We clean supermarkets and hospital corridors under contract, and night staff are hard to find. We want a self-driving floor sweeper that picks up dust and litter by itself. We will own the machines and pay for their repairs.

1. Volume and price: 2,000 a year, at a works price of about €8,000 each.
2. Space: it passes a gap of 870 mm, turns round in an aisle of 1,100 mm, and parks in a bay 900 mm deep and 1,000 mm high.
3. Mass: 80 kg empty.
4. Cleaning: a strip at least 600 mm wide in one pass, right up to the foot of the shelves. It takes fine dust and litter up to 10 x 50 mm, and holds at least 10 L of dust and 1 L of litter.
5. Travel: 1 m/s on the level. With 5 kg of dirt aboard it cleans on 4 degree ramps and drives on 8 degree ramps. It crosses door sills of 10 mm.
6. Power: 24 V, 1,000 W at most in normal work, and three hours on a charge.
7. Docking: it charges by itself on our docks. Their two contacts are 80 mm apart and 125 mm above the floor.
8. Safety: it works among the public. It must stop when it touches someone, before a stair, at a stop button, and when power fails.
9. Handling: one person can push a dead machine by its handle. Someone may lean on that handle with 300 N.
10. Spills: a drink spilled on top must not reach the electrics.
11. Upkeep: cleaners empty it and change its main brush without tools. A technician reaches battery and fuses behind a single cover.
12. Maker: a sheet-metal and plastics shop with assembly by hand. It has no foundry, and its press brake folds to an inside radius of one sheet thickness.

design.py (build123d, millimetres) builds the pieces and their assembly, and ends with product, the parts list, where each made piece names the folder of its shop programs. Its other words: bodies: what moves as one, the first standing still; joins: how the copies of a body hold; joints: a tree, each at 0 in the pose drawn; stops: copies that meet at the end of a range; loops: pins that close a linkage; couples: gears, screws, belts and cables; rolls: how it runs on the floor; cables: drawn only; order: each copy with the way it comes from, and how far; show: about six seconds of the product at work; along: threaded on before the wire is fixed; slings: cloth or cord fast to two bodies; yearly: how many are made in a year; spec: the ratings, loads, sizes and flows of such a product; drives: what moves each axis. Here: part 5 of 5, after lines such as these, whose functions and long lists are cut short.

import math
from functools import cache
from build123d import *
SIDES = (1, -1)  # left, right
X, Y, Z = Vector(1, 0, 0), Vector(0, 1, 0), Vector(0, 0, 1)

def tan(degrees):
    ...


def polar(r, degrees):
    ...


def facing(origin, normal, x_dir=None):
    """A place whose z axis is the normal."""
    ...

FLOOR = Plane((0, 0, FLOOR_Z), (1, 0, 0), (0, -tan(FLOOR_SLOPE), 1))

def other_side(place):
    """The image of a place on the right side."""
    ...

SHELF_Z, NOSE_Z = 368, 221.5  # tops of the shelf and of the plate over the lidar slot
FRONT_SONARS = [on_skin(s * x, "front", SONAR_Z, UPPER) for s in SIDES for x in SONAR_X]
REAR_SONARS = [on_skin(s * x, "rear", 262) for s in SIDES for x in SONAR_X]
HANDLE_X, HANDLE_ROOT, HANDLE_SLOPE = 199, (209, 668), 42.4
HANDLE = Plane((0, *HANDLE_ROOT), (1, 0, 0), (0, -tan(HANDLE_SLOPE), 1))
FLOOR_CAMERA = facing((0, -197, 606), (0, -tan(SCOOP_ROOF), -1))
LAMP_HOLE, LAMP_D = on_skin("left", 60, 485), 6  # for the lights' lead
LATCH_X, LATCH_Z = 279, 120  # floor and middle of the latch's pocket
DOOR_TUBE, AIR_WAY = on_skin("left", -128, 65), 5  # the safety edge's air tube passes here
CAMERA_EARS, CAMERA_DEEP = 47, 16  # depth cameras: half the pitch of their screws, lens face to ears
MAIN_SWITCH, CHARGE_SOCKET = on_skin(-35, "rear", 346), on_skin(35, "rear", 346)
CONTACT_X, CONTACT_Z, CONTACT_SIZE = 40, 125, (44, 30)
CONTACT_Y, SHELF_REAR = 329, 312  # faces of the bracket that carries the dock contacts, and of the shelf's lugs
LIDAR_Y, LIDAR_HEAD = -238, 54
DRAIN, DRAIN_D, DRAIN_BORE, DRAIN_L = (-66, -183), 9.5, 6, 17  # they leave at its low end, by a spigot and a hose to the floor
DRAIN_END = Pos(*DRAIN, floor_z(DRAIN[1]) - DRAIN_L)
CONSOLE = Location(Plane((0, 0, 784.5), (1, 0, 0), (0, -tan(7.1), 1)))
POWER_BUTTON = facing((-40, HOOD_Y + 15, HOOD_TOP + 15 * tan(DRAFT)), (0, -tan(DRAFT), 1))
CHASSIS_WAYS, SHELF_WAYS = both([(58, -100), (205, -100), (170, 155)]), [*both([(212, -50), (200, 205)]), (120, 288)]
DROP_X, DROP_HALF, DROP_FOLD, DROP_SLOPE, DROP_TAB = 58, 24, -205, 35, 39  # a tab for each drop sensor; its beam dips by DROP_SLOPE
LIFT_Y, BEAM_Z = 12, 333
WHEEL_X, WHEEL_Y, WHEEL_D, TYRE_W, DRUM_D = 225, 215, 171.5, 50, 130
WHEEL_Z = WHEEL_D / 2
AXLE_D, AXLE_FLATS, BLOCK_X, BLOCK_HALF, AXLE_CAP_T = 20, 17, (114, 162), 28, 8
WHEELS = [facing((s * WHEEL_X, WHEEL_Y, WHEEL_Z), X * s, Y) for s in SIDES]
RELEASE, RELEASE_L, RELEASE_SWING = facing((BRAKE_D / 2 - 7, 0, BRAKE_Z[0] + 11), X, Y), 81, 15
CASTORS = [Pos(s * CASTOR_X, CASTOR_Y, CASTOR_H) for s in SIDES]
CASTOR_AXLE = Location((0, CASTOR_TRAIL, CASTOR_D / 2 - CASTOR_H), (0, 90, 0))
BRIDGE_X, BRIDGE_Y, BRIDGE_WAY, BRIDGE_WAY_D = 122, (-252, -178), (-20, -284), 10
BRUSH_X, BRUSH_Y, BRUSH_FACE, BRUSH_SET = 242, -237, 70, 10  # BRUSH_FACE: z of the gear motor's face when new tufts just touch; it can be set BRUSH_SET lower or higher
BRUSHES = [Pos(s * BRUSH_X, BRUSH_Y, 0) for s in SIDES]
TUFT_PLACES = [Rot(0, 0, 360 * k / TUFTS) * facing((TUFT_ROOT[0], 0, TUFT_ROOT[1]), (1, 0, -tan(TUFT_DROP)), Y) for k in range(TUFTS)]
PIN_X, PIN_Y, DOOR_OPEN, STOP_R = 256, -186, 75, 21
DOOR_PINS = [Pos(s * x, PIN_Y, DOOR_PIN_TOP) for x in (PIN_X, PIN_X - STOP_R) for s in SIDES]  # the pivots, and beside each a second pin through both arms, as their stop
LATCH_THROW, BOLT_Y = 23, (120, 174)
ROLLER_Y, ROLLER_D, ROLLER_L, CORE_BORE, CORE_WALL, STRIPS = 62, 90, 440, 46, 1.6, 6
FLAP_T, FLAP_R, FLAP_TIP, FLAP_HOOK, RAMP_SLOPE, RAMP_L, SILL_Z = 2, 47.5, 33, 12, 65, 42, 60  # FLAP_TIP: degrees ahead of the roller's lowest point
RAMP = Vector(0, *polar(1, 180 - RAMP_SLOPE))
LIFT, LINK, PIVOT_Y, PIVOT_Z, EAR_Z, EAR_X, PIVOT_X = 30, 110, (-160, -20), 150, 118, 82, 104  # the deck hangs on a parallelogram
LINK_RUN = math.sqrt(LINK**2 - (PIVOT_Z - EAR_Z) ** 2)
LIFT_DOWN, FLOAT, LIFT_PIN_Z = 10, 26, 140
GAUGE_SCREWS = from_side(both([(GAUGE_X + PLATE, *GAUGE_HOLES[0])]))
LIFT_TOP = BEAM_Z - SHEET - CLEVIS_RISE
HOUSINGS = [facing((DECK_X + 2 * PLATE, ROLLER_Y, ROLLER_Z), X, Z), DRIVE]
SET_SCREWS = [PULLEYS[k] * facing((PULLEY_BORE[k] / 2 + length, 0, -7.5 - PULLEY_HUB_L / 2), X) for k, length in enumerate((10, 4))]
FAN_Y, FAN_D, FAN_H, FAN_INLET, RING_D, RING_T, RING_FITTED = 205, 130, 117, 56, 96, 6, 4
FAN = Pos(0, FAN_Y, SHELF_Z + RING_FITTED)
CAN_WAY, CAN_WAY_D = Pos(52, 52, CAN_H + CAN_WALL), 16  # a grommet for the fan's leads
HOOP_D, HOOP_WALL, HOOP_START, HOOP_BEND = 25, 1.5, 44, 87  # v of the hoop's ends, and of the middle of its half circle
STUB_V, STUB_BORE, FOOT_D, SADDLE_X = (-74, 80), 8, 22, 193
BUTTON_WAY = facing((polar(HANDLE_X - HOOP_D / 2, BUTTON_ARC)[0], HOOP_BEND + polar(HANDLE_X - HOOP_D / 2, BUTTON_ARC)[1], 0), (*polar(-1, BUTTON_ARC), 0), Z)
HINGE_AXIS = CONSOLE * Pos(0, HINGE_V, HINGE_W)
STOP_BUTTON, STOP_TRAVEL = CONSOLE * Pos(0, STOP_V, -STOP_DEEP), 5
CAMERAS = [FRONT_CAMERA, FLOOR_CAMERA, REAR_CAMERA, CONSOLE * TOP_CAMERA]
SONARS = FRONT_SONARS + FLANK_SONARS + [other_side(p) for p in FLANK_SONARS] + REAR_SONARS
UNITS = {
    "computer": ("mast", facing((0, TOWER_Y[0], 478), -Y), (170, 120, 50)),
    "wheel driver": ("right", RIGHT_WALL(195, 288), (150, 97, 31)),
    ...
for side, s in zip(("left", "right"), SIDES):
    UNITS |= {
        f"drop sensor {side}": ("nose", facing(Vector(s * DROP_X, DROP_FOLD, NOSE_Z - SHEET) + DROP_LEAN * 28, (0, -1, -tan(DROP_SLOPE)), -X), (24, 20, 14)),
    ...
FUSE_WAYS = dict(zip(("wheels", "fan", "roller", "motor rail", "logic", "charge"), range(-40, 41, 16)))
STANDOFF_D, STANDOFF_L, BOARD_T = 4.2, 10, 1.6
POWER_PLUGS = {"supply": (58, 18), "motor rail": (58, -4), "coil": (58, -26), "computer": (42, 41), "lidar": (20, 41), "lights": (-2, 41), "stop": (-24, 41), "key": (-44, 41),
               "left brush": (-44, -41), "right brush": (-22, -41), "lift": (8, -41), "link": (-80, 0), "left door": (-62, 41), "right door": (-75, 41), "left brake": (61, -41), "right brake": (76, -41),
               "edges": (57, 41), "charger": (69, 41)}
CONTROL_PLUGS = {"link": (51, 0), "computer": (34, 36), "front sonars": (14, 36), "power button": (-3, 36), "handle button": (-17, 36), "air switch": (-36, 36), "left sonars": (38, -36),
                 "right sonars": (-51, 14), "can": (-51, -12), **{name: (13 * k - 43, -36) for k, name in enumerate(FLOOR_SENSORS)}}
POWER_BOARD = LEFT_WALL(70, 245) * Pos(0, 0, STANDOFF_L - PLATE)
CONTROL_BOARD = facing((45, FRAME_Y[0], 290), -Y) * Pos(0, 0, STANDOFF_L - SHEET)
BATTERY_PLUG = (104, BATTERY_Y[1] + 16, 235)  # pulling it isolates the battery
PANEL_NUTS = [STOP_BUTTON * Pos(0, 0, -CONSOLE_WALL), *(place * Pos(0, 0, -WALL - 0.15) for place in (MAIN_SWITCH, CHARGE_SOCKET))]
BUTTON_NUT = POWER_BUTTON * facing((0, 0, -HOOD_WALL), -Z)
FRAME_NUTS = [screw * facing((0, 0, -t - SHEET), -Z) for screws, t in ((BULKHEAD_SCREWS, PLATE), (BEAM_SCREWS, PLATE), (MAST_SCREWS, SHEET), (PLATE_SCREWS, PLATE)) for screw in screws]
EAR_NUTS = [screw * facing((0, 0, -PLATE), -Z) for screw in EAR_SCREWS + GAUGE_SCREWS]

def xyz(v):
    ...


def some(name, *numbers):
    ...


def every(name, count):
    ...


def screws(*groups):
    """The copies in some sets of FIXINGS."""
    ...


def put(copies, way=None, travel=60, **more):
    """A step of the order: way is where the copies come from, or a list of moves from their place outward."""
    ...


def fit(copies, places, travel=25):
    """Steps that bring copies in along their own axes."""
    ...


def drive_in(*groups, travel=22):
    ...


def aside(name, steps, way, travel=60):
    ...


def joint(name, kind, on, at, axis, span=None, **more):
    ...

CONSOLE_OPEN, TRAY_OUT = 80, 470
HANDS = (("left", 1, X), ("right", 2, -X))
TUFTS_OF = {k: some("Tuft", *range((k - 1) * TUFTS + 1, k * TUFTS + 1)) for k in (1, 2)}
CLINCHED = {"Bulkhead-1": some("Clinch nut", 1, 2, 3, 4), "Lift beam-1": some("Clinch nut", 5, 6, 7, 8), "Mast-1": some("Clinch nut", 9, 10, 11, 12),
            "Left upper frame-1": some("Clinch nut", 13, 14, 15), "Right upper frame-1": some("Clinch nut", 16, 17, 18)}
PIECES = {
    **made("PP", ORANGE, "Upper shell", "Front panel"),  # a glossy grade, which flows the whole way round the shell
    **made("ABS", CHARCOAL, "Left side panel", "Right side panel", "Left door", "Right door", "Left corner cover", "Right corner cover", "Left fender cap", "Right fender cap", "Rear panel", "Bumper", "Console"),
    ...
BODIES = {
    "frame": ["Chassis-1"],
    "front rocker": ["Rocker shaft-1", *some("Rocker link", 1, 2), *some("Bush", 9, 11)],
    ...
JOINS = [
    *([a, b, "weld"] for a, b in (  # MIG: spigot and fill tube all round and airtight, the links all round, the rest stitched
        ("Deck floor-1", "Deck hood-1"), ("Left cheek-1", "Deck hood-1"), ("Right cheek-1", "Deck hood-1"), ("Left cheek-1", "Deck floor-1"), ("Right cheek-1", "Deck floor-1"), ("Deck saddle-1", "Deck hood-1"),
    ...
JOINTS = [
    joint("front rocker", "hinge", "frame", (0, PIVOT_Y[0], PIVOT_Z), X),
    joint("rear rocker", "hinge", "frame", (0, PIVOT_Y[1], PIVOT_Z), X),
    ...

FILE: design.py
STOPS = [{"joint": "console", "at": 0, "between": ["Console-1", "Console buffer-1"]}, {"joint": "tray", "at": 0, "between": ["Litter tray-1", "Right cheek-1"]},
         *({"joint": "deck float.slide", "at": at, "between": ["Lift pin-1", "Lift lug-1"]} for at in (0, FLOAT))]
DRIVES = [
    {"joint": "roller", "by": ["Roller motor-1", "Roller motor rotor-1"], "rated": 1.0, "peak": 2.5, "speed": 7200},
    {"joint": "roller lift", "by": ["Lift actuator-1", "Lift actuator rod-1"], "rated": 300, "peak": 450, "speed": 10, "brake": True},  # its screw locks itself
    {"joint": "fan", "by": ["Suction fan-1", "Fan impeller-1"], "rated": 0.2, "peak": 0.3, "speed": 132000},
]
for side, k, out in HANDS:
    Side, door_arms, way = side.title(), some("Door arm", 2 * k - 1, 2 * k), out.X
    BODIES |= {
        f"{side} wheel": [f"Hub motor drum-{k}", f"Tyre-{k}"],
        f"{side} brake release": [f"Brake lever-{k}"],
        f"{side} castor": [f"Castor fork-{k}"],
        f"{side} castor wheel": [f"Castor wheel-{k}"],
        f"{side} gauge wheel": [f"Gauge wheel-{k}"],
        f"{side} brush height": [f"Brush bracket-{k}", f"Brush gear motor-{k}", *screws(f"{side} gear motor", f"{side} setting")],
        f"{side} brush": [f"Brush motor shaft-{k}", f"Brush driver-{k}", f"Brush hub-{k}", *TUFTS_OF[k], *screws(f"{side} brush")],
        f"{side} door": [f"{Side} door-1", f"{Side} safety edge-1", *door_arms, *some("Bush", 2 * k - 1, 2 * k), f"Latch-{k}", f"Door magnet-{k}", *screws(f"{side} door", f"{side} latch")],
        f"{side} latch": [f"Latch bolt-{k}"],
    }
    JOINS += [[f"{Side} {a}-1", f"{Side} {b}-1", "glue"] for a, b in (("safety edge", "door"), ("side lens", "side panel"), ("LED tape", "side panel"), ("corner lens", "corner cover"))]
    JOINS += [[f"{Side} handle boot-1", "Upper shell-1", "press"], [f"Door magnet-{k}", f"{Side} door-1", "glue"], *([tuft, f"Brush hub-{k}", "snap"] for tuft in TUFTS_OF[k])]
    JOINTS += [
        joint(f"{side} wheel", "hinge", "frame", WHEELS[k - 1], X),
        joint(f"{side} brake release", "hinge", "frame", WHEELS[k - 1] * RELEASE, Z * -way, [0, RELEASE_SWING], holds_by=[f"Brake lever-{k}", f"Hub motor brake-{k}"]),
        joint(f"{side} castor", "hinge", "frame", CASTORS[k - 1], Z),
        joint(f"{side} castor wheel", "hinge", f"{side} castor", CASTORS[k - 1] * CASTOR_AXLE, X),
        joint(f"{side} gauge wheel", "hinge", "deck", GAUGE_SCREWS[k - 1], X),
        joint(f"{side} brush height", "slide", "frame", BRUSHES[k - 1] * Pos(0, 0, BRUSH_FACE), Z, [-BRUSH_SET, BRUSH_SET], holds_by=[screws(f"{side} setting")[0], f"{Side} hanger-1"]),
        joint(f"{side} brush", "hinge", f"{side} brush height", BRUSHES[k - 1] * Pos(0, 0, BRUSH_FACE), Z * -way),
        joint(f"{side} door", "hinge", "frame", DOOR_PINS[k - 1], Z * -way, [0, DOOR_OPEN], after={f"{side} latch": LATCH_THROW}),
        joint(f"{side} latch", "slide", f"{side} door", (way * (LATCH_X + 4), BOLT_Y[0], LATCH_Z), -Y, [0, LATCH_THROW], holds_by=[f"Latch bolt-{k}", f"Latch-{k}"]),
    ]
    STOPS += [{"joint": f"{side} door", "at": at, "between": [door_arms[1], f"Door pin-{k + 2}"]} for at in (0, DOOR_OPEN)]
    STOPS += [{"joint": f"{side} brake release", "at": at, "between": [f"Brake lever-{k}", f"Hub motor brake-{k}"]} for at in (0, RELEASE_SWING)]
    STOPS += [{"joint": f"{side} brush height", "at": at, "between": [screws(f"{side} setting")[0], f"{Side} hanger-1"]} for at in (-BRUSH_SET, BRUSH_SET)]
    DRIVES += [
        {"joint": f"{side} wheel", "by": [f"Hub motor stator-{k}", f"Hub motor drum-{k}"], "rated": 8, "peak": 16, "speed": 668, "brake": True},
        {"joint": f"{side} brush", "by": [f"Brush gear motor-{k}", f"Brush motor shaft-{k}"], "rated": 1.5, "peak": 4, "speed": 720},
    ]


def cartridge(k, spindle):
    """The steps that build a bearing housing up on its spindle."""
    out = Plane(HOUSINGS[k - 1]).z_dir
    rings = lambda n: [f"Bearing inner ring-{n}", f"Bearing outer ring-{n}"]
    return [put(spindle), put(rings(2 * k - 1), out, 65), put(f"Bearing spacer-{k}", out, 60), put(f"Bearing housing-{k}", out, 65), put(rings(2 * k), out, 45), put(f"Circlip-{k}", out, 35)]


def clinch(piece):
    """A sheet with its self-clinching nuts."""
    return [put(piece), *fit(CLINCHED[piece], [FRAME_NUTS[int(nut.split("-")[1]) - 1] for nut in CLINCHED[piece]], 10)]


def side_brush(side, k, out):
    hub = [put(f"Brush hub-{k}"), *fit(TUFTS_OF[k], TUFT_PLACES, 15), put(f"Brush driver-{k}", Z, 25)]
    return [*aside(f"{side} brush", hub, -Z, 40), *drive_in(f"{side} brush")]


def hanger(side, k, out):
    motor = [put(f"Brush bracket-{k}"), put([f"Brush gear motor-{k}", f"Brush motor shaft-{k}"], Z, 90), *drive_in(f"{side} gear motor")]
    return aside(f"{side} hanger", [put(f"{side.title()} hanger-1"), *aside(f"{side} brush motor", motor, -Z, 120), *drive_in(f"{side} setting")], -Z, 130)


def door(side, k, out):
    """A key reaches the lower arm's screws through the upper arm's holes."""
    arms = [[put(f"Door arm-{n}"), put(f"Bush-{n}", -Z, 10)] for n in (2 * k - 1, 2 * k)]
    steps = [put(f"{side.title()} door-1"), *aside(f"{side} lower arm", arms[0], -out, 60), put(screws(f"{side} door")[:2], Z, 12), *aside(f"{side} upper arm", arms[1], -out, 60), put(screws(f"{side} door")[2:], Z, 12),
             put(f"Door magnet-{k}", -out, 15), put(f"{side.title()} safety edge-1", out, 20)]
    return [*aside(f"{side} door", steps, out, 130), put(some("Door pin", k, k + 2), Z, 85), put(some("E-clip", k, k + 2), -Y, 12)]


def side_panel(side, k, out):
    """Its lip goes up under the shell, and its foot swings in."""
    steps = [put(f"{side.title()} side panel-1"), put(some("Panel nut", 2 * k - 1, 2 * k), Z, 10), *fit(some("Ultrasonic sensor", 3 + 2 * k, 4 + 2 * k), SONARS[2 + 2 * k :]),
             put(f"{side.title()} LED tape-1", out, 20), put(f"{side.title()} side lens-1", out, 20)]
    swing = {"at": [out.X * 249, 110, 520], "axis": xyz(Vector(0, -1, -0.38).normalized() * out.X), "angle": 11}
    return [{"group": f"{side} flank", "steps": steps}, put(f"@{side} flank", [out * 4 - Z * 12, out * 90], turn=swing)]


def rocker(k):
    return [put(f"Rocker shaft-{k}"), put(f"Rocker link-{2 * k - 1}", X, 35), put(f"Rocker link-{2 * k}", -X, 35), put(f"Bush-{8 + k}", -X, 10), put(f"Bush-{10 + k}", X, 10)]


DECK_STEPS = [
    put("Deck hood-1"), put("Deck floor-1", -Z), put("Left cheek-1", X), put("Right cheek-1", -X), put("Deck saddle-1", Z), put("Spigot-1", Z), put(every("Lift lug", 2), Z), put(every("Gauge bracket", 2), Y),
    put("Litter flap-1", [RAMP * (FLAP_HOOK + 3), Y * 35, -Z * 90]), put("Deck skirt-1", -Z, 40), put("Side skirt-2", -Z, 30), put(every("Cap dowel", 2), X, 12),
    *fit(every("Gauge wheel", 2), GAUGE_SCREWS, 15), *drive_in("gauge wheels", travel=25), *fit(some("Lock nut M6", 5, 6), EAR_NUTS[4:], 14),
    put(["Roller motor-1", "Roller motor rotor-1"], [X * 36, Z * 90]), *drive_in("roller motor"),
    *aside("drive end", cartridge(2, "Drive spindle-1"), -X), *drive_in("drive housing"),
    *aside("belt drive", [put(["Roller pulley-1", "Motor pulley-1"]), put("Belt-1", in_place="wound")], -X, 30),  # the endless belt is laid round both pulleys, and the three slide on together
    *fit(["Set screw M5-1", "Set screw M4-1"], SET_SCREWS, 14), put("Belt guard-1", -X), *drive_in("belt guard"),
    *aside("roller", [put("Roller core-1"), put("Roller plug-2", -X), put(every("Bristle strip", STRIPS), X, ROLLER_L), put("Roller plug-1", X)], X, 470),
    *aside("idler end", [put("Idler cap-1"), put("Side skirt-1", -X, 10), *aside("idler", cartridge(1, "Idler spindle-1"), X), *drive_in("idler housing")], X), *drive_in("idler cap"),
    *aside("tray", [put("Litter tray-1"), put("Tray magnet-1", -Z, 10)], X, TRAY_OUT),
]
ORDER = [
    put("Chassis-1"), put(every("Chassis grommet", 6), Z, 15), put([*every("Step sensor", 4), *every("Door switch", 2)], -Z, 20), *drive_in("chassis units", "strap studs"),
    put(every("Axle block", 2), -Z), *drive_in("axle blocks"),
    *(put([f"Hub motor stator-{k}", f"Hub motor drum-{k}", f"Hub motor brake-{k}", f"Brake lever-{k}", f"Tyre-{k}"], -Z, 120) for k in (1, 2)), put(every("Axle cap", 2), -Z), *drive_in("axle caps"),
    *aside("castors", [put("Castor bridge-1"), put("Bridge grommet-1", Z, 15), *(put([f"Castor plate-{k}", f"Castor fork-{k}", f"Castor wheel-{k}"], -Z) for k in (1, 2)), *drive_in("castors"), put(every("Lock nut M8", 8), Z, 20),
                       put("Lidar-1", Z, 90), *drive_in("lidar")], -Z), *drive_in("castor bridge"),
    *aside("rockers", [put("Pivot hanger-1"), put(some("Bush", 5, 6), -X, 10), *aside("front rocker", rocker(1), -X, 20), *aside("rear rocker", rocker(2), -X, 20),
                       *aside("right pivots", [put("Pivot hanger-2"), put(some("Bush", 7, 8), X, 10)], -X, 20)], -Z), *drive_in("pivot hangers"),
    *aside("deck", DECK_STEPS, -Z, 150), *(put(screws("deck")[2 * k - 2:2 * k], [out * 22, Z * 8, out * 200]) for _, k, out in HANDS), *fit(every("Lock nut M6", 4), EAR_NUTS, 14),
    *(step for hand in HANDS for step in hanger(*hand)), *drive_in("hangers"), *(step for hand in HANDS for step in side_brush(*hand)),
    *aside("left wall", [put("Left lower frame-1"), put(every("Standoff", 6), -X, 15)], Z, 100), put("Right lower frame-1", Z, 100), *drive_in("lower frames"),
    *aside("front wall", [*clinch("Bulkhead-1"), put(some("Standoff", 7, 8, 9, 10), Y, 15)], Z, 180), *drive_in("bulkhead"),
    *aside("lift", [*clinch("Lift beam-1"), put("Clevis-1", -Z), put(["Lift actuator-1", "Lift actuator rod-1"], -Z), put("Lift pin-2", [X * 100, -Z * 230]), put("E-clip-6", Y, 12)], Z, 270), *drive_in("lift beam"),
    put("Lift pin-1", X, 330), put("E-clip-5", Y, 12),
    *(step for hand in HANDS for step in door(*hand)),
    *aside("bumper", [put("Bumper-1"), put("Front safety edge-1", in_place="wound"), *drive_in("front edge")], Z, 200), *drive_in("bumper"),  # the edge is stuck on from a coil
    *aside("nose", [put("Nose plate-1"), *fit(every("Drop sensor", 2), [UNITS["drop sensor left"][1]] * 2), *drive_in("drop sensors")], Z), *drive_in("nose plate"),
    put([*every("Charge diode", 2), "Bus block-1", "Power board-1"], X, 140), put(["Wheel driver-1", "Roller driver-1"], -X, 140), put(["Air switch-1", "Control board-1"], [-Y * 30, Z * 130]), *drive_in("lower units", "air switch", "boards"),
    put("Cap bracket-1", X), put("Cap bracket-2", -X), *drive_in("cap brackets"),
    *aside("shelf", [put("Shelf-1"), put("Fill tube-1", Z), put(every("Shelf grommet", len(SHELF_WAYS)), Z, 15), *aside("plenum", [put("Plenum-1"), put("Plenum gasket-1", Z, 10)], -Z), *drive_in("plenum"), put("Box gasket-1", Z, 250),
                     put("Fan ring-1", Z), put(["Suction fan-1", "Fan impeller-1"], Z), *aside("silencer", [put("Fan can-1"), put("Fan ring-2", -Z, 140), put("Fan liner-1", -Z, 140), put("Can grommet-1", Z, 15)], Z, 140), *drive_in("fan can"),
                     put(["Main fuse-1", "Contactor-1"], Z), *drive_in("shelf units"),
                     *aside("hose", [put(["Suction hose-1", *every("Hose cuff", 2)]), put("Hose clip-1", -Z, 25), put("Hose clip-2", Z, 25)], -Z, 60)], Z, 270), *drive_in("shelf"),
    put("Dock bracket-1", -Z), *drive_in("dock bracket"), put(["Dock contact block-1", *every("Dock contact", 2)], Y, 30), *drive_in("contacts"),
    *aside("left tower", [*clinch("Left upper frame-1"), put("Handle saddle-1", X), *drive_in("left saddle"), put("Fuse block-1", -X), *drive_in("fuse block")], Z, 100),
    *aside("right tower", [*clinch("Right upper frame-1"), put("Handle saddle-2", -X), *drive_in("right saddle")], Z, 100), *drive_in("upper frames"),
    *aside("mast", clinch("Mast-1"), -Y, 130), *drive_in("mast"), put("Computer-1", -Y, 130), *drive_in("computer"), *fit(["Depth camera-2"], [FLOOR_CAMERA], 30), *drive_in("floor camera"),
    put("Top plate-1", Z), *drive_in("top plate"),
    *(step for side, k, out in HANDS for step in aside(f"{side} corner", [put(f"{side.title()} corner cover-1"), put(f"Panel nut-{4 + k}", Z, 10)], out, 160)), *drive_in("corner covers", "corner feet"),
    put("Left fender cap-1", X), put("Right fender cap-1", -X), *drive_in("fender caps"),
    *(put(f"{side.title()} corner lens-1", out + Y, 20) for side, k, out in HANDS),
    *aside("face", [put("Front panel-1"), *fit(every("Ultrasonic sensor", 4), FRONT_SONARS)], -Y, 90), *(put(f"Screw M3x8-{k}", [Z * 22, out * 180]) for side, k, out in HANDS), *drive_in("front panel"),
    *(put([f"Latch-{k}", f"Latch bolt-{k}"], out, 25) for side, k, out in HANDS), *(put(f"Keeper-{k}", out, 25, aside={f"Latch bolt-{k}": [0, -LATCH_THROW, 0]}) for side, k, out in HANDS),
    *drive_in("left latch", "right latch", "keepers"),
    *aside("shell", [put("Upper shell-1"), put("Top rim-1", Z), *drive_in("rim"), put("Gutter light-1", in_place="wound"), put(every("Console buffer", 2), FLOOR.z_dir, 30),  # the band is stuck in from a coil
                     put("Left handle boot-1", X, 30), put("Right handle boot-1", -X, 30)], Z, 560), *drive_in("gutter"),
    *(step for hand in HANDS for step in side_panel(*hand)), *drive_in("side panels"),
    *aside("handle", [put("Handle hoop-1"), put("Button grip-1", along="Handle hoop-1"), put("Plain grip-1", along="Handle hoop-1"), put(every("Handle stub", 2), -HANDLE.y_dir), *drive_in("hoop")], HANDLE.y_dir, 160),
    *drive_in("handle", travel=330),
    *aside("battery", [put("Battery strap-1"), put("Battery pad-1", -Z, 170), put("Battery-1", -Z, 170)], Y, 330), *drive_in("battery strap"),
    *aside("tail", [put("Rear panel-1"), *fit(some("Ultrasonic sensor", 9, 10, 11, 12), REAR_SONARS), *fit(["Key switch-1", "Charge socket-1"], [MAIN_SWITCH, CHARGE_SOCKET], 30),
                    *fit(some("Ring nut", 2, 3), [p * Rot(180, 0, 0) for p in PANEL_NUTS[1:]]), put("Depth camera-3", -Y, 30), *drive_in("rear camera"), put("Rear lens-1", Y, 20), put("Duct seal-1", -Y, 20)], Y), *drive_in("rear panel", travel=40),
    put("Bag box-1", Z, 400), *drive_in("bag box"), put("HEPA filter-1", Z, 400), put("Bag grille-1", Z, 400), *aside("bag", [put("Dust bag-1"), put("Bag elbow-1", -Y, 70)], Z, 360),
    *aside("lid", [put("Bag lid-1"), put("Lid gasket-1", -FLOOR.z_dir, 15)], FLOOR.z_dir),
    *aside("hood", [put("Camera hood-1"), *fit(["Power button-1", "Button nut-1"], [POWER_BUTTON, BUTTON_NUT], 15), put("Depth camera-1", Y, 30), put("Camera bracket-1", Y, 30), *drive_in("front camera")], FLOOR.z_dir), *drive_in("camera bracket"),
    *(put([f"Hinge foot-{k}", f"Hinge leaf-{k}"], Z) for k in (1, 2)), *drive_in("hinges"),
    *aside("console", [put("Console-1"), put(["Screen-1", "Screen glass-1"], -Plane(CONSOLE).z_dir, 110), *drive_in("screen"), put("Depth camera-4", -Plane(CONSOLE).z_dir, 110), *drive_in("top camera"),
                       *fit(["Emergency stop body-1", "Emergency stop head-1"], [STOP_BUTTON] * 2, 50), *(put(name, -Plane(CONSOLE).z_dir) for name in ("Ring nut-1", "Emergency stop contacts-1"))], Plane(CONSOLE).z_dir, 130), *drive_in("console"),
]


def cable(d, finish, *corners):
    """A cable in straight runs between corners, which it rounds at three and a half diameters. A corner is a point on the frame, or (body, point)."""
    bodies, points = zip(*((c[0], Vector(c[1])) if isinstance(c, tuple) and len(c) == 2 else ("frame", Vector(c)) for c in corners))
    runs = [b - a for a, b in zip(points, points[1:])]
    through = [(bodies[0], points[0], runs[0])]
    for k, (back, on) in enumerate(zip(runs, runs[1:]), 1):
        room = min(back.length * (0.9 if k == 1 else 0.48), on.length * (0.9 if k == len(runs) - 1 else 0.48))
        setback = min(max(3.6 * d * tan(back.get_angle(on) / 2), 2 * d), room)
        through += [(bodies[k], points[k] - back.normalized() * setback, back), (bodies[k], points[k] + on.normalized() * setback, on)]
    through.append((bodies[-1], points[-1], runs[-1]))
    return {"d": d, "finish": finish, "through": [[body, xyz(point), xyz(way.normalized())] for body, point, way in through]}


def twin(d, *corners):
    """A twin lead: a red and a black core, side by side and without twist."""
    through = cable(2 * d, PLUS, *corners)["through"]
    before, cores = Vector(through[0][2]), {PLUS: [], MINUS: []}
    across = Plane((0, 0, 0), z_dir=before).x_dir
    for body, point, way in through:
        after = Vector(way)
        across, before = across - (before + after) * (across.dot(after) / (1 + before.dot(after))), after
        for s, core in zip(SIDES, cores.values()):
            core.append([body, xyz(Vector(point) + across * (s * d / 2)), way])
    return [{"d": d, "finish": finish, "through": core} for finish, core in cores.items()]


def into_fan(angle):
    """The last corners of a lead that goes through the grommet of the fan's can, to the motor's driver; angle places it in the grommet."""
    x, y, top = (Pos(0, FAN_Y, SHELF_Z) * CAN_WAY * Pos(*polar(3.3, angle))).position
    return [(x, y, top + 45), (x, y, top - 38), (FAN * Pos(*polar(50, 30 + (angle - 180) / 15), FAN_H - 50)).position]


def out_of(place, length):
    """The first two corners of a cable that leaves a place along its axis."""
    return [place.position, (place * Pos(0, 0, length)).position]


def into(place, length):
    return out_of(place, length)[::-1]


def socket(name, u):
    _, place, (_, width, height) = UNITS[name]
    return place * facing((u, -width / 2 - 4, height * 0.4), -Y)


def stud(name, u, v=0):
    return (UNITS[name][1] * Pos(u, v, UNITS[name][2][2] + 8)).position


def fused(way, angle, out, r=8):
    """The first corners of a lead from the fuse block down through the shelf; angle and r place it in the grommet."""
    start, turn = out_of(socket("fuse block", FUSE_WAYS[way]), 26)
    x, y, _ = Vector(SHELF_WAYS[1]) + Vector(polar(r, angle))
    return [start, turn, turn + X * (42 + out), (x, y, SHELF_Z + 45), (x, y, SHELF_Z - 28)]

def power(name, length=24):
    return into(POWER_BOARD * Pos(*POWER_PLUGS[name], BOARD_T + 4), length)


def control(name, length=22):
    return into(CONTROL_BOARD * Pos(*CONTROL_PLUGS[name], BOARD_T + 4), length)


def behind(place, depth):
    return place * facing((0, 0, -depth), -Z)


def by_hinge(x, dy, dz):
    return HINGE_AXIS.position + Vector(x, dy, dz)


def on(body, *points):
    return [(body, point) for point in points]


def flipped(*points):
    return [(-x, y, z) for x, y, z in points]


PLUS, MINUS, MOTOR, DATA, AIR = "red rubber", "black rubber", "dark grey rubber", "grey rubber", "blue rubber"
TAILS = [behind(place, 17) for place in SONARS]
CAMERA_TAILS = [behind(place, CAMERA_DEEP + 2) for place in CAMERAS]
# A door's air tube is tied along the lower arm up to the pin, and the console's leads run along its hinge line, so that they twist and aren't pulled.
ALONG_ARM, FROM_PIN = [(238, -132, 66), (213, -135, 72), (203, -153, 92), (210, -176, 91), (250, -178, 91)], [(250, -178, 139), (200, -150, 136), (201, -104, 146), (201, -104, 204)]
# Rails
#   24 V battery, 42 A at full power and 70 A for a moment if all drives stall: plug, 60 A main fuse, then the contactor; leads of 10 mm2. Every return ends on the negative bar
#   fuse block, after the contactor: wheel driver 30 A and fan 30 A on 4 mm2, roller driver 15 A on 2.5 mm2, the power board's motor rail 7.5 A on 1.5 mm2 (side brushes, lift, brakes)
#   fuse block, ahead of the contactor: logic 5 A on 1.5 mm2 (power board, key switch, computer with screen and cameras); charge 30 A on 4 mm2, from the dock contacts and the socket, each by its own diode
#   these blades, behind the rear panel, are the only fuses that melt; those on the boards reset themselves
#   12 V 2 A and 5 V 1 A: converters on the power board; lidar and lights; control board and its sensors
# Drives and inputs
#   hub motors and encoders: wheel driver. Roller motor and Hall sensors: roller driver. Fan: its own driver. All three and the battery are on the control board's CAN bus, whose cable also carries ENABLE
#   on the power board: a MOSFET, a current shunt and a resettable fuse for each side brush; a bridge for the lift and its potentiometer; a MOSFET for the brakes; a precharge path round the contactor
#   stop, first channel: key, both door switches, both brake releases, the air switch's NC contact and one NC contact of the button feed the contactor's coil and the drivers' ENABLE.
#   Second channel: the button's other NC contact feeds the brakes. The computer stays on
#   the door switches' leads end in latching JST XA plugs of three poles, which fit the two door sockets only, and work in either
#   watchdog: coil and brakes stay on only while the controller keeps pulsing them, the first channel is shut, and no charger's plug bridges the socket's third pole to minus
#   lidar, cameras, screen: computer. Ultrasonic chains, power button and handle button: control board. So too each drop and step sensor and each channel of the air switch,
#   on an input of its own that reads an open circuit as stop
# A cable of several cores is drawn as one, without its plugs and the ties that hold it to the frame; those of the rear panel and the side panels part at a plug
CABLES = [
    cable(7, PLUS, (111, 316, 235), (111, 316, 322), (120, 288, 350), (120, 288, 412), stud("fuse", 15)),
    cable(7, MINUS, (97, 316, 235), (97, 318, 280), (150, 318, 280), (196, 300, 240), stud("bus", 30, 10)),
    cable(7, PLUS, stud("fuse", -15), (126, 196, 438), stud("contactor", -14)),
    cable(7, PLUS, stud("contactor", 14), (118, 150, 466), stud("fuse block", -44, -8)),
    cable(5, PLUS, stud("fuse", -15), (116, 215, 440), stud("fuse block", -44, 8)),
    cable(5, PLUS, *fused("wheels", 180, -8), (192, 195, 270), (190, 170, 226), (174, 159, 196), (174, 159, 154), (-174, 159, 154), (-174, 159, 200), *into(socket("wheel driver", 28) * Pos(3, 0, 0), 16)),
    cable(5, MINUS, stud("bus", -10, -10), (186, 178, 202), (166, 159, 192), (166, 159, 160), (-166, 159, 160), (-166, 159, 198), *into(socket("wheel driver", 28) * Pos(-3, 0, 0), 16)),
    cable(3.5, PLUS, *fused("roller", 240, 0), (196, 170, 312), (196, -60, 312), (110, -60, 270), (60, -24, 270), (-60, -24, 270), (-110, -60, 270), (-190, -60, 250), (-190, 59, 195), *into(socket("roller driver", -26) * Pos(2, 0, 0), 30)),
    cable(3.5, MINUS, stud("bus", -30, 10), (200, 190, 232), (201, 160, 306), (201, -64, 306), (110, -64, 264), (60, -24, 264), (-60, -24, 264), (-110, -64, 264), (-195, -64, 244), (-195, 63, 191),
          *into(socket("roller driver", -26) * Pos(-2, 0, 0), 34)),
    cable(4, DATA, *out_of(socket("wheel driver", 56), 26), (-182, 110, 214), (-182, 20, 214), *into(socket("roller driver", 26) * Pos(-4, 0, 0), 20)),
    cable(5, PLUS, *out_of(socket("fuse block", FUSE_WAYS["fan"]), 28), (110, 160, 515), (90, 200, 548), *into_fan(300)),
    cable(5, MINUS, stud("bus", 10, 10), (208, 240, 240), (208, 205, 330), (208, 205, 400), (180, 140, 455), (120, 140, 500), (104, 215, 552), *into_fan(60)),
    cable(4, DATA, *out_of(socket("wheel driver", 0), 22), (-203, 208, 220), (-203, 205, 430), (-150, 165, 445), (-100, 215, 540), *into_fan(180)),
    cable(3, PLUS, *fused("logic", 0, 0, 0), (200, 150, 295), *power("supply", 34)),
    cable(3, MINUS, stud("bus", 10, -10), (205, 230, 212), (205, 170, 256), *power("supply", 44)),
    cable(3, PLUS, *fused("motor rail", 300, 6), (204, 160, 250), *power("motor rail", 32)),
    cable(3.5, MOTOR, *out_of(socket("contactor", 0), 16), (86, 135, 452), (172, 125, 452), (196, 212, 425), (196, 212, 330), (210, 170, 225), *power("coil", 34)),
    cable(5, PLUS, (CONTACT_X, CONTACT_Y, CONTACT_Z), (CONTACT_X, 295, CONTACT_Z), (100, 165, 148), (174, 150, 148), (174, 150, 200), (218, 160, 235), (214, 262, 280), stud("dock diode", 14)),
    cable(5, MINUS, (-CONTACT_X, CONTACT_Y, CONTACT_Z), (-CONTACT_X, 295, CONTACT_Z), (80, 155, 142), (166, 150, 142), (166, 150, 186), (182, 165, 202), stud("bus", -30, -10)),
    cable(5, PLUS, *out_of(behind(CHARGE_SOCKET, 22) * Pos(0, 3, 0), 22), (90, 296, 342), (130, 312, 340), (192, 306, 335), stud("socket diode", 14)),
    cable(5, MINUS, *out_of(behind(CHARGE_SOCKET, 22) * Pos(0, -3, 0), 22), (90, 296, 335), (130, 318, 330), (185, 308, 312), (212, 282, 235), stud("bus", 30, -10)),
    cable(5, PLUS, stud("dock diode", -14), (184, 236, 305), stud("socket diode", -14)),
    cable(5, PLUS, *fused("charge", 60, 12), (200, 225, 325), stud("socket diode", -14)),
    cable(3.5, DATA, *out_of(behind(MAIN_SWITCH, 22), 40), (120, 276, 338), (134, 120, 340), (128, -60, 345), (150, -60, 325), (176, -20, 310), *power("key")),
    cable(7, MOTOR, (BLOCK_X[0] + 10, WHEEL_Y, WHEEL_Z), (90, WHEEL_Y, WHEEL_Z), (50, 170, 146), (-174, 150, 144), (-174, 150, 192), (-185, 195, 200), *into(socket("wheel driver", -28), 26)),
    cable(7, MOTOR, (-BLOCK_X[0] - 10, WHEEL_Y, WHEEL_Z), (-85, WHEEL_Y, WHEEL_Z), (-95, 165, 136), (-166, 150, 136), (-166, 150, 192), (-160, 200, 194), *into(socket("wheel driver", -56), 30)),
    cable(3.5, MOTOR, (178, WHEEL_Y, 137), (178, WHEEL_Y, 158), (180, 155, 158), (180, 155, 192), (186, 138, 204), *power("left brake", 14)),
    cable(3.5, MOTOR, (-178, WHEEL_Y, 137), (-178, WHEEL_Y, 156), (-178, 178, 156), (-140, 166, 165), (140, 166, 165), (170, 165, 160), (170, 165, 186), (200, 166, 196), *power("right brake", 40)),
    cable(3, DATA, *out_of(socket("door switch left", 0), 16), (222, 60, 165), (214, -60, 165), (205, -91, 163), (205, -91, 200), (192, -10, 300), *power("left door", 26)),
    cable(3, DATA, *out_of(socket("door switch right", 0), 16), (-200, 135, 165), (150, 135, 165), (170, 145, 160), (170, 145, 186), (205, 110, 215), (205, 10, 290), *power("right door", 36)),
    cable(5, MOTOR, *on("deck", (-190, 20, 157), (-190, 20, 190)), (-205, 68, 205), (-156, 78, 198), *into(socket("roller driver", 0), 34)),
    cable(4, MOTOR, *on("actuator", (38, LIFT_Y, LIFT_TOP - 100), (38, LIFT_Y, LIFT_TOP - 122)), (90, -20, 192), (120, -52, 216), (165, -52, 216), (195, 0, 198), *power("lift", 36)),
    cable(4, MOTOR, *on("left brush height", (234, -219, 135), (228, -204, 135)), (226, -200, 162), (212, -150, 160), (209, -96, 155), (209, -96, 200), *power("left brush", 30)),
    cable(4, MOTOR, *on("right brush height", *flipped((234, -219, 135), (228, -204, 135))), *flipped((226, -200, 162), (212, -150, 160), (209, -96, 155), (209, -96, 215), (160, -70, 222), (110, -70, 222), (40, -104, 222)),
          (40, -104, 222), (110, -72, 228), (170, -72, 228), (190, -20, 222), *power("right brush", 36)),
    cable(5, DATA, (-3, LIDAR_Y + 39, 144), (-3, -178, 144), (20, -175, 165), (54, -138, 163), (54, -98, 156), (54, -98, 194), (34, -134, 194), (5, -136, 238), (-22, -175, 262), (-22, -175, 385), *into(socket("computer", -18), 22)),
    cable(3.5, MOTOR, (3, LIDAR_Y + 39, 144), (3, -186, 144), (40, -180, 165), (63, -130, 165), (63, -97, 163), (63, -97, 200), (115, -46, 238), (165, -46, 238), (196, 30, 275), *power("lidar", 36)),
    *(cable(3, DATA, *out_of(socket(f"{end} sensor {side}", 0), 14), *((s * x, y, z) for x, y, z in run), *control(f"{end} sensor {side}")) for side, s in (("left", 1), ("right", -1)) for end, run in (
        ("rear", ((104, 256, 165), (104, 130, 163), (141, 100, 165), (141, -80, 163), (140, -134, 116), (61, -129, 116), (61, -107, 150), (61, -107, 186), (54, -132, 188), (44, -140, 232))),
        ("flank", ((165, -122, 163), (142, -130, 120), (55, -125, 120), (55, -107, 150), (55, -107, 186), (46, -130, 186), (30, -140, 232))),
        ("drop", ((DROP_X, -200, 285),)))),
    cable(4, AIR, (0, -333, 43), (0, -300, 43), (*BRIDGE_WAY, 75), (*BRIDGE_WAY, 124), (-48, -270, 128), (-54, -140, 132), (-54, -97, 150), (-54, -97, 196), (-70, -128, 196), *into(socket("air switch", 0), 30)),
    cable(4, AIR, *on("left door", *out_of(behind(DOOR_TUBE, 0), 22), *ALONG_ARM), *FROM_PIN, (165, -135, 208), (-40, -135, 208), *into(socket("air switch", -16), 40)),
    cable(4, AIR, *on("right door", *out_of(behind(other_side(DOOR_TUBE), 0), 22), *flipped(*ALONG_ARM)), *flipped(*FROM_PIN, (160, -130, 212)), *into(socket("air switch", -32), 40)),
    cable(DRAIN_D + 2, "grey rubber", *out_of(behind(DRAIN_END, 0), 42), (-160, -152, 550), (-200, -100, 470), (-212, -50, 410), (-212, -50, 320), (-209, -104, 240), (-209, -104, 135)),
    cable(3, DATA, *out_of(socket("air switch", 16), 18), (-40, -160, 250), (-30, -160, 322), *control("air switch", 28)),
    cable(3, "yellow rubber", *out_of(socket("air switch", 32), 34), (120, -160, 232), (185, -135, 240), (206, -60, 296), (206, 110, 296), *power("edges", 44)),
    cable(3, DATA, *out_of(behind(CHARGE_SOCKET, 22) * Pos(3, 0, 0), 14), (90, 303, 349), (135, 306, 350), (186, 296, 346), (186, 160, 340), *power("charger", 30)),
    cable(6, DATA, *control("link", 28)[::-1], (175, -140, 280), (190, -60, 268), *power("link", 30)),
    cable(4, DATA, *control("can", 30)[::-1], (-60, -165, 330), (-165, -140, 320), (-185, -30, 215), *into(socket("roller driver", 26), 20)),
    cable(4, DATA, *out_of(socket("wheel driver", 0), 16), (-195, 235, 200), (-180, 318, 205), (50, 320, 215), (BATTERY_PLUG[0] - 15, 316, 215)),
    cable(4, DATA, *control("computer")[::-1], (54, -165, 385), *into(socket("computer", 54), 20)),
    cable(5, MOTOR, *power("computer", 30)[::-1], (208, -46, 325), (208, -46, 392), (175, -135, 392), *into(socket("computer", 72), 26)),
    # ultrasonic sensors, in chains
    *(cable(3, DATA, *out_of(TAILS[a], 14), *into(TAILS[b], 14)) for a, b in ((0, 1), (2, 3), (4, 5), (6, 7))),
    *(cable(3, DATA, *out_of(TAILS[a], 10.5), *into(TAILS[b], 10.5)) for a, b in ((8, 9), (10, 11), (8, 10))),
    cable(3, DATA, *out_of(TAILS[0], 24), *into(TAILS[2], 24)),
    cable(3, DATA, *out_of(TAILS[0], 48), (50, -180, 345), *control("front sonars", 30)),
    cable(3, DATA, *out_of(TAILS[4], 24), (170, -142, 250), *control("left sonars", 28)),
    cable(3, DATA, *out_of(TAILS[6], 24), (-170, -150, 262), (-60, -160, 304), *control("right sonars", 36)),
    cable(3, DATA, *out_of(TAILS[11], 10.5), (-150, 310, 262), (-215, 250, 262), (-218, -40, 256), *into(TAILS[7], 20)),
    # cameras, console and lights
    cable(4, DATA, *out_of(CAMERA_TAILS[1], 16), (-30, -158, 625), (-108, -160, 590), (-108, -165, 392), *into(socket("computer", -72), 20)),
    cable(4, DATA, CAMERA_TAILS[0].position, (0, -126, 674), (0, -126, 628), (-60, -116, 610), (-114, -150, 590), (-114, -180, 386), *into(socket("computer", -54), 30)),
    cable(4, DATA, *out_of(CAMERA_TAILS[2], 18), (-110, 250, 540), (-144, 150, 570), (-144, -100, 585), (-120, -150, 580), (-120, -195, 400), (-45, -190, 385), *into(socket("computer", -36), 26)),
    cable(4, DATA, *on("console", *out_of(CAMERA_TAILS[3], 18), *((CONSOLE * Pos(p)).position for p in ((-60, -70, -32), (-60, 110, -28), (-29, 150, -14))), by_hinge(-29, 0, 6)), by_hinge(22, 0, 6), (22, 184, 762), (22, 184, 700), (-40, 160, 660),
          (-144, 130, 620), (-144, -100, 600), (-126, -150, 590), (-126, -205, 405), (-15, -200, 385), *into(socket("computer", 0), 28)),
    cable(6, DATA, *on("console", *((CONSOLE * Pos(p)).position for p in ((60, 116, -14), (60, 135, -14), (29, 165, -12))), by_hinge(29, 0, 0)), by_hinge(-22, 0, 0), (-22, 184, 760), (-22, 184, 700), (45, 165, 670), (144, 130, 620), (144, -100, 600),
          (110, -155, 585), (110, -190, 400), (40, -185, 384), *into(socket("computer", 18), 30)),
    cable(4, "yellow rubber", *on("console", (10, 190, 764), by_hinge(20, -6, -3)), by_hinge(-14, -6, -3), (-6, 201, 768), (-6, 201, 700), (10, 200, 680), (110, 190, 660), (150, 100, 600), (185, 95, 590), (215, -45, 420), (215, -45, 330), *power("stop", 36)),
    *twin(1.5, (-40, -158, 696), (-38, -146, 696), (-12, -146, 678), (-4.5, -126, 676), (-4.5, -126, 635), (40, -118, 615), (100, -165, 580), (100, -172, 395), (40, -172, 350), *control("power button", 28)),
    *twin(1.5, *((Location(HANDLE) * Pos(p)).position for p in (BUTTON_WAY.position, (196, 118, 0), (HANDLE_X, 90, 0), (HANDLE_X, STUB_V[0] - 12, 0))), (190, 120, 580), (185, -40, 430), (200, -140, 400), (118, -168, 385),
          (105, -168, 350), *control("handle button", 34)),
    *twin(1.5, LAMP_HOLE.position, (215, 60, 485), (218, -54, 420), (216, -54, 330), *power("lights", 42)),
    *twin(1.5, other_side(LAMP_HOLE).position, (-215, 60, 485), (-190, 125, 520), (190, 125, 520), *into(behind(LAMP_HOLE, 0), 28)),
    *twin(1.5, (0, 264, 775), (0, 256, 767), (0, 224, 759), (2, 201, 763), (2, 201, 700), (60, 215, 640), (150, 105, 560), (195, 60, 520), (211, -58, 420), (211, -58, 330), *power("lights", 34)),
]

product = {
    "name": "Autonomous floor sweeper robot",
    "yearly": 2000,
    "pieces": PIECES,
    "bodies": BODIES,
    "joins": JOINS,
    "joints": JOINTS,
    "stops": STOPS,
    "loops": [{"between": ["rear rocker", "deck"], "at": xyz((0, PIVOT_Y[1] + LINK_RUN, EAR_Z)), "axis": [1, 0, 0]}, {"between": ["roller lift", "deck float"], "at": [0, LIFT_Y, LIFT_PIN_Z], "axis": [1, 0, 0]}],
    "couples": [{"follows": "roller motor", "drive": "roller", "between": ["Motor pulley-1", "Roller pulley-1"], "belt": "Belt-1"}],
    "slings": [["Suction hose-1", "frame", "deck"]],  # a stretch hose, which follows the deck and carries none of its weight
    "rolls": {"along": [0, -1, 0], "wheels": [[f"{side} {wheel}", f"{tyre}-{k}"] for side, k, _ in HANDS for wheel, tyre in (("wheel", "Tyre"), ("castor wheel", "Castor wheel"))]},
    "drives": DRIVES,
    "cables": CABLES,
    "order": ORDER,
    "show": [
        {"light": True, "seconds": 0.3},
        {"move": {"roller lift": LIFT, "deck float.slide": 0}, "seconds": 0.8},
        {"move": {"roller lift": 0, "deck float.slide": 0, "left brush": 180, "right brush": 180, "fan": 720}, "seconds": 0.8},
        {"move": {"roll": 600, "left brush": 1260, "right brush": 1260, "roller": 2880, "fan": 5040}, "seconds": 2.6, "steady": True},
        {"move": {"left latch": LATCH_THROW}, "seconds": 0.3},
        {"move": {"left door": DOOR_OPEN, "console": CONSOLE_OPEN}, "seconds": 0.9},
        {"move": {"tray": 280}, "seconds": 0.8},
    ],
    "spec": {
        "size": [720, 780, 875], "grams": 80000, "volts": 24, "watts": 1000, "run_hours": 3,  # the length is over brushes and handle; the body alone is about 700
        "loads": [{"on": "Handle hoop-1", "newtons": 300, "way": [0, 0, -1], "at": xyz(HANDLE.from_local_coords((0, HOOP_BEND + HANDLE_X, 0)))}],  # someone leans on it
    },
}
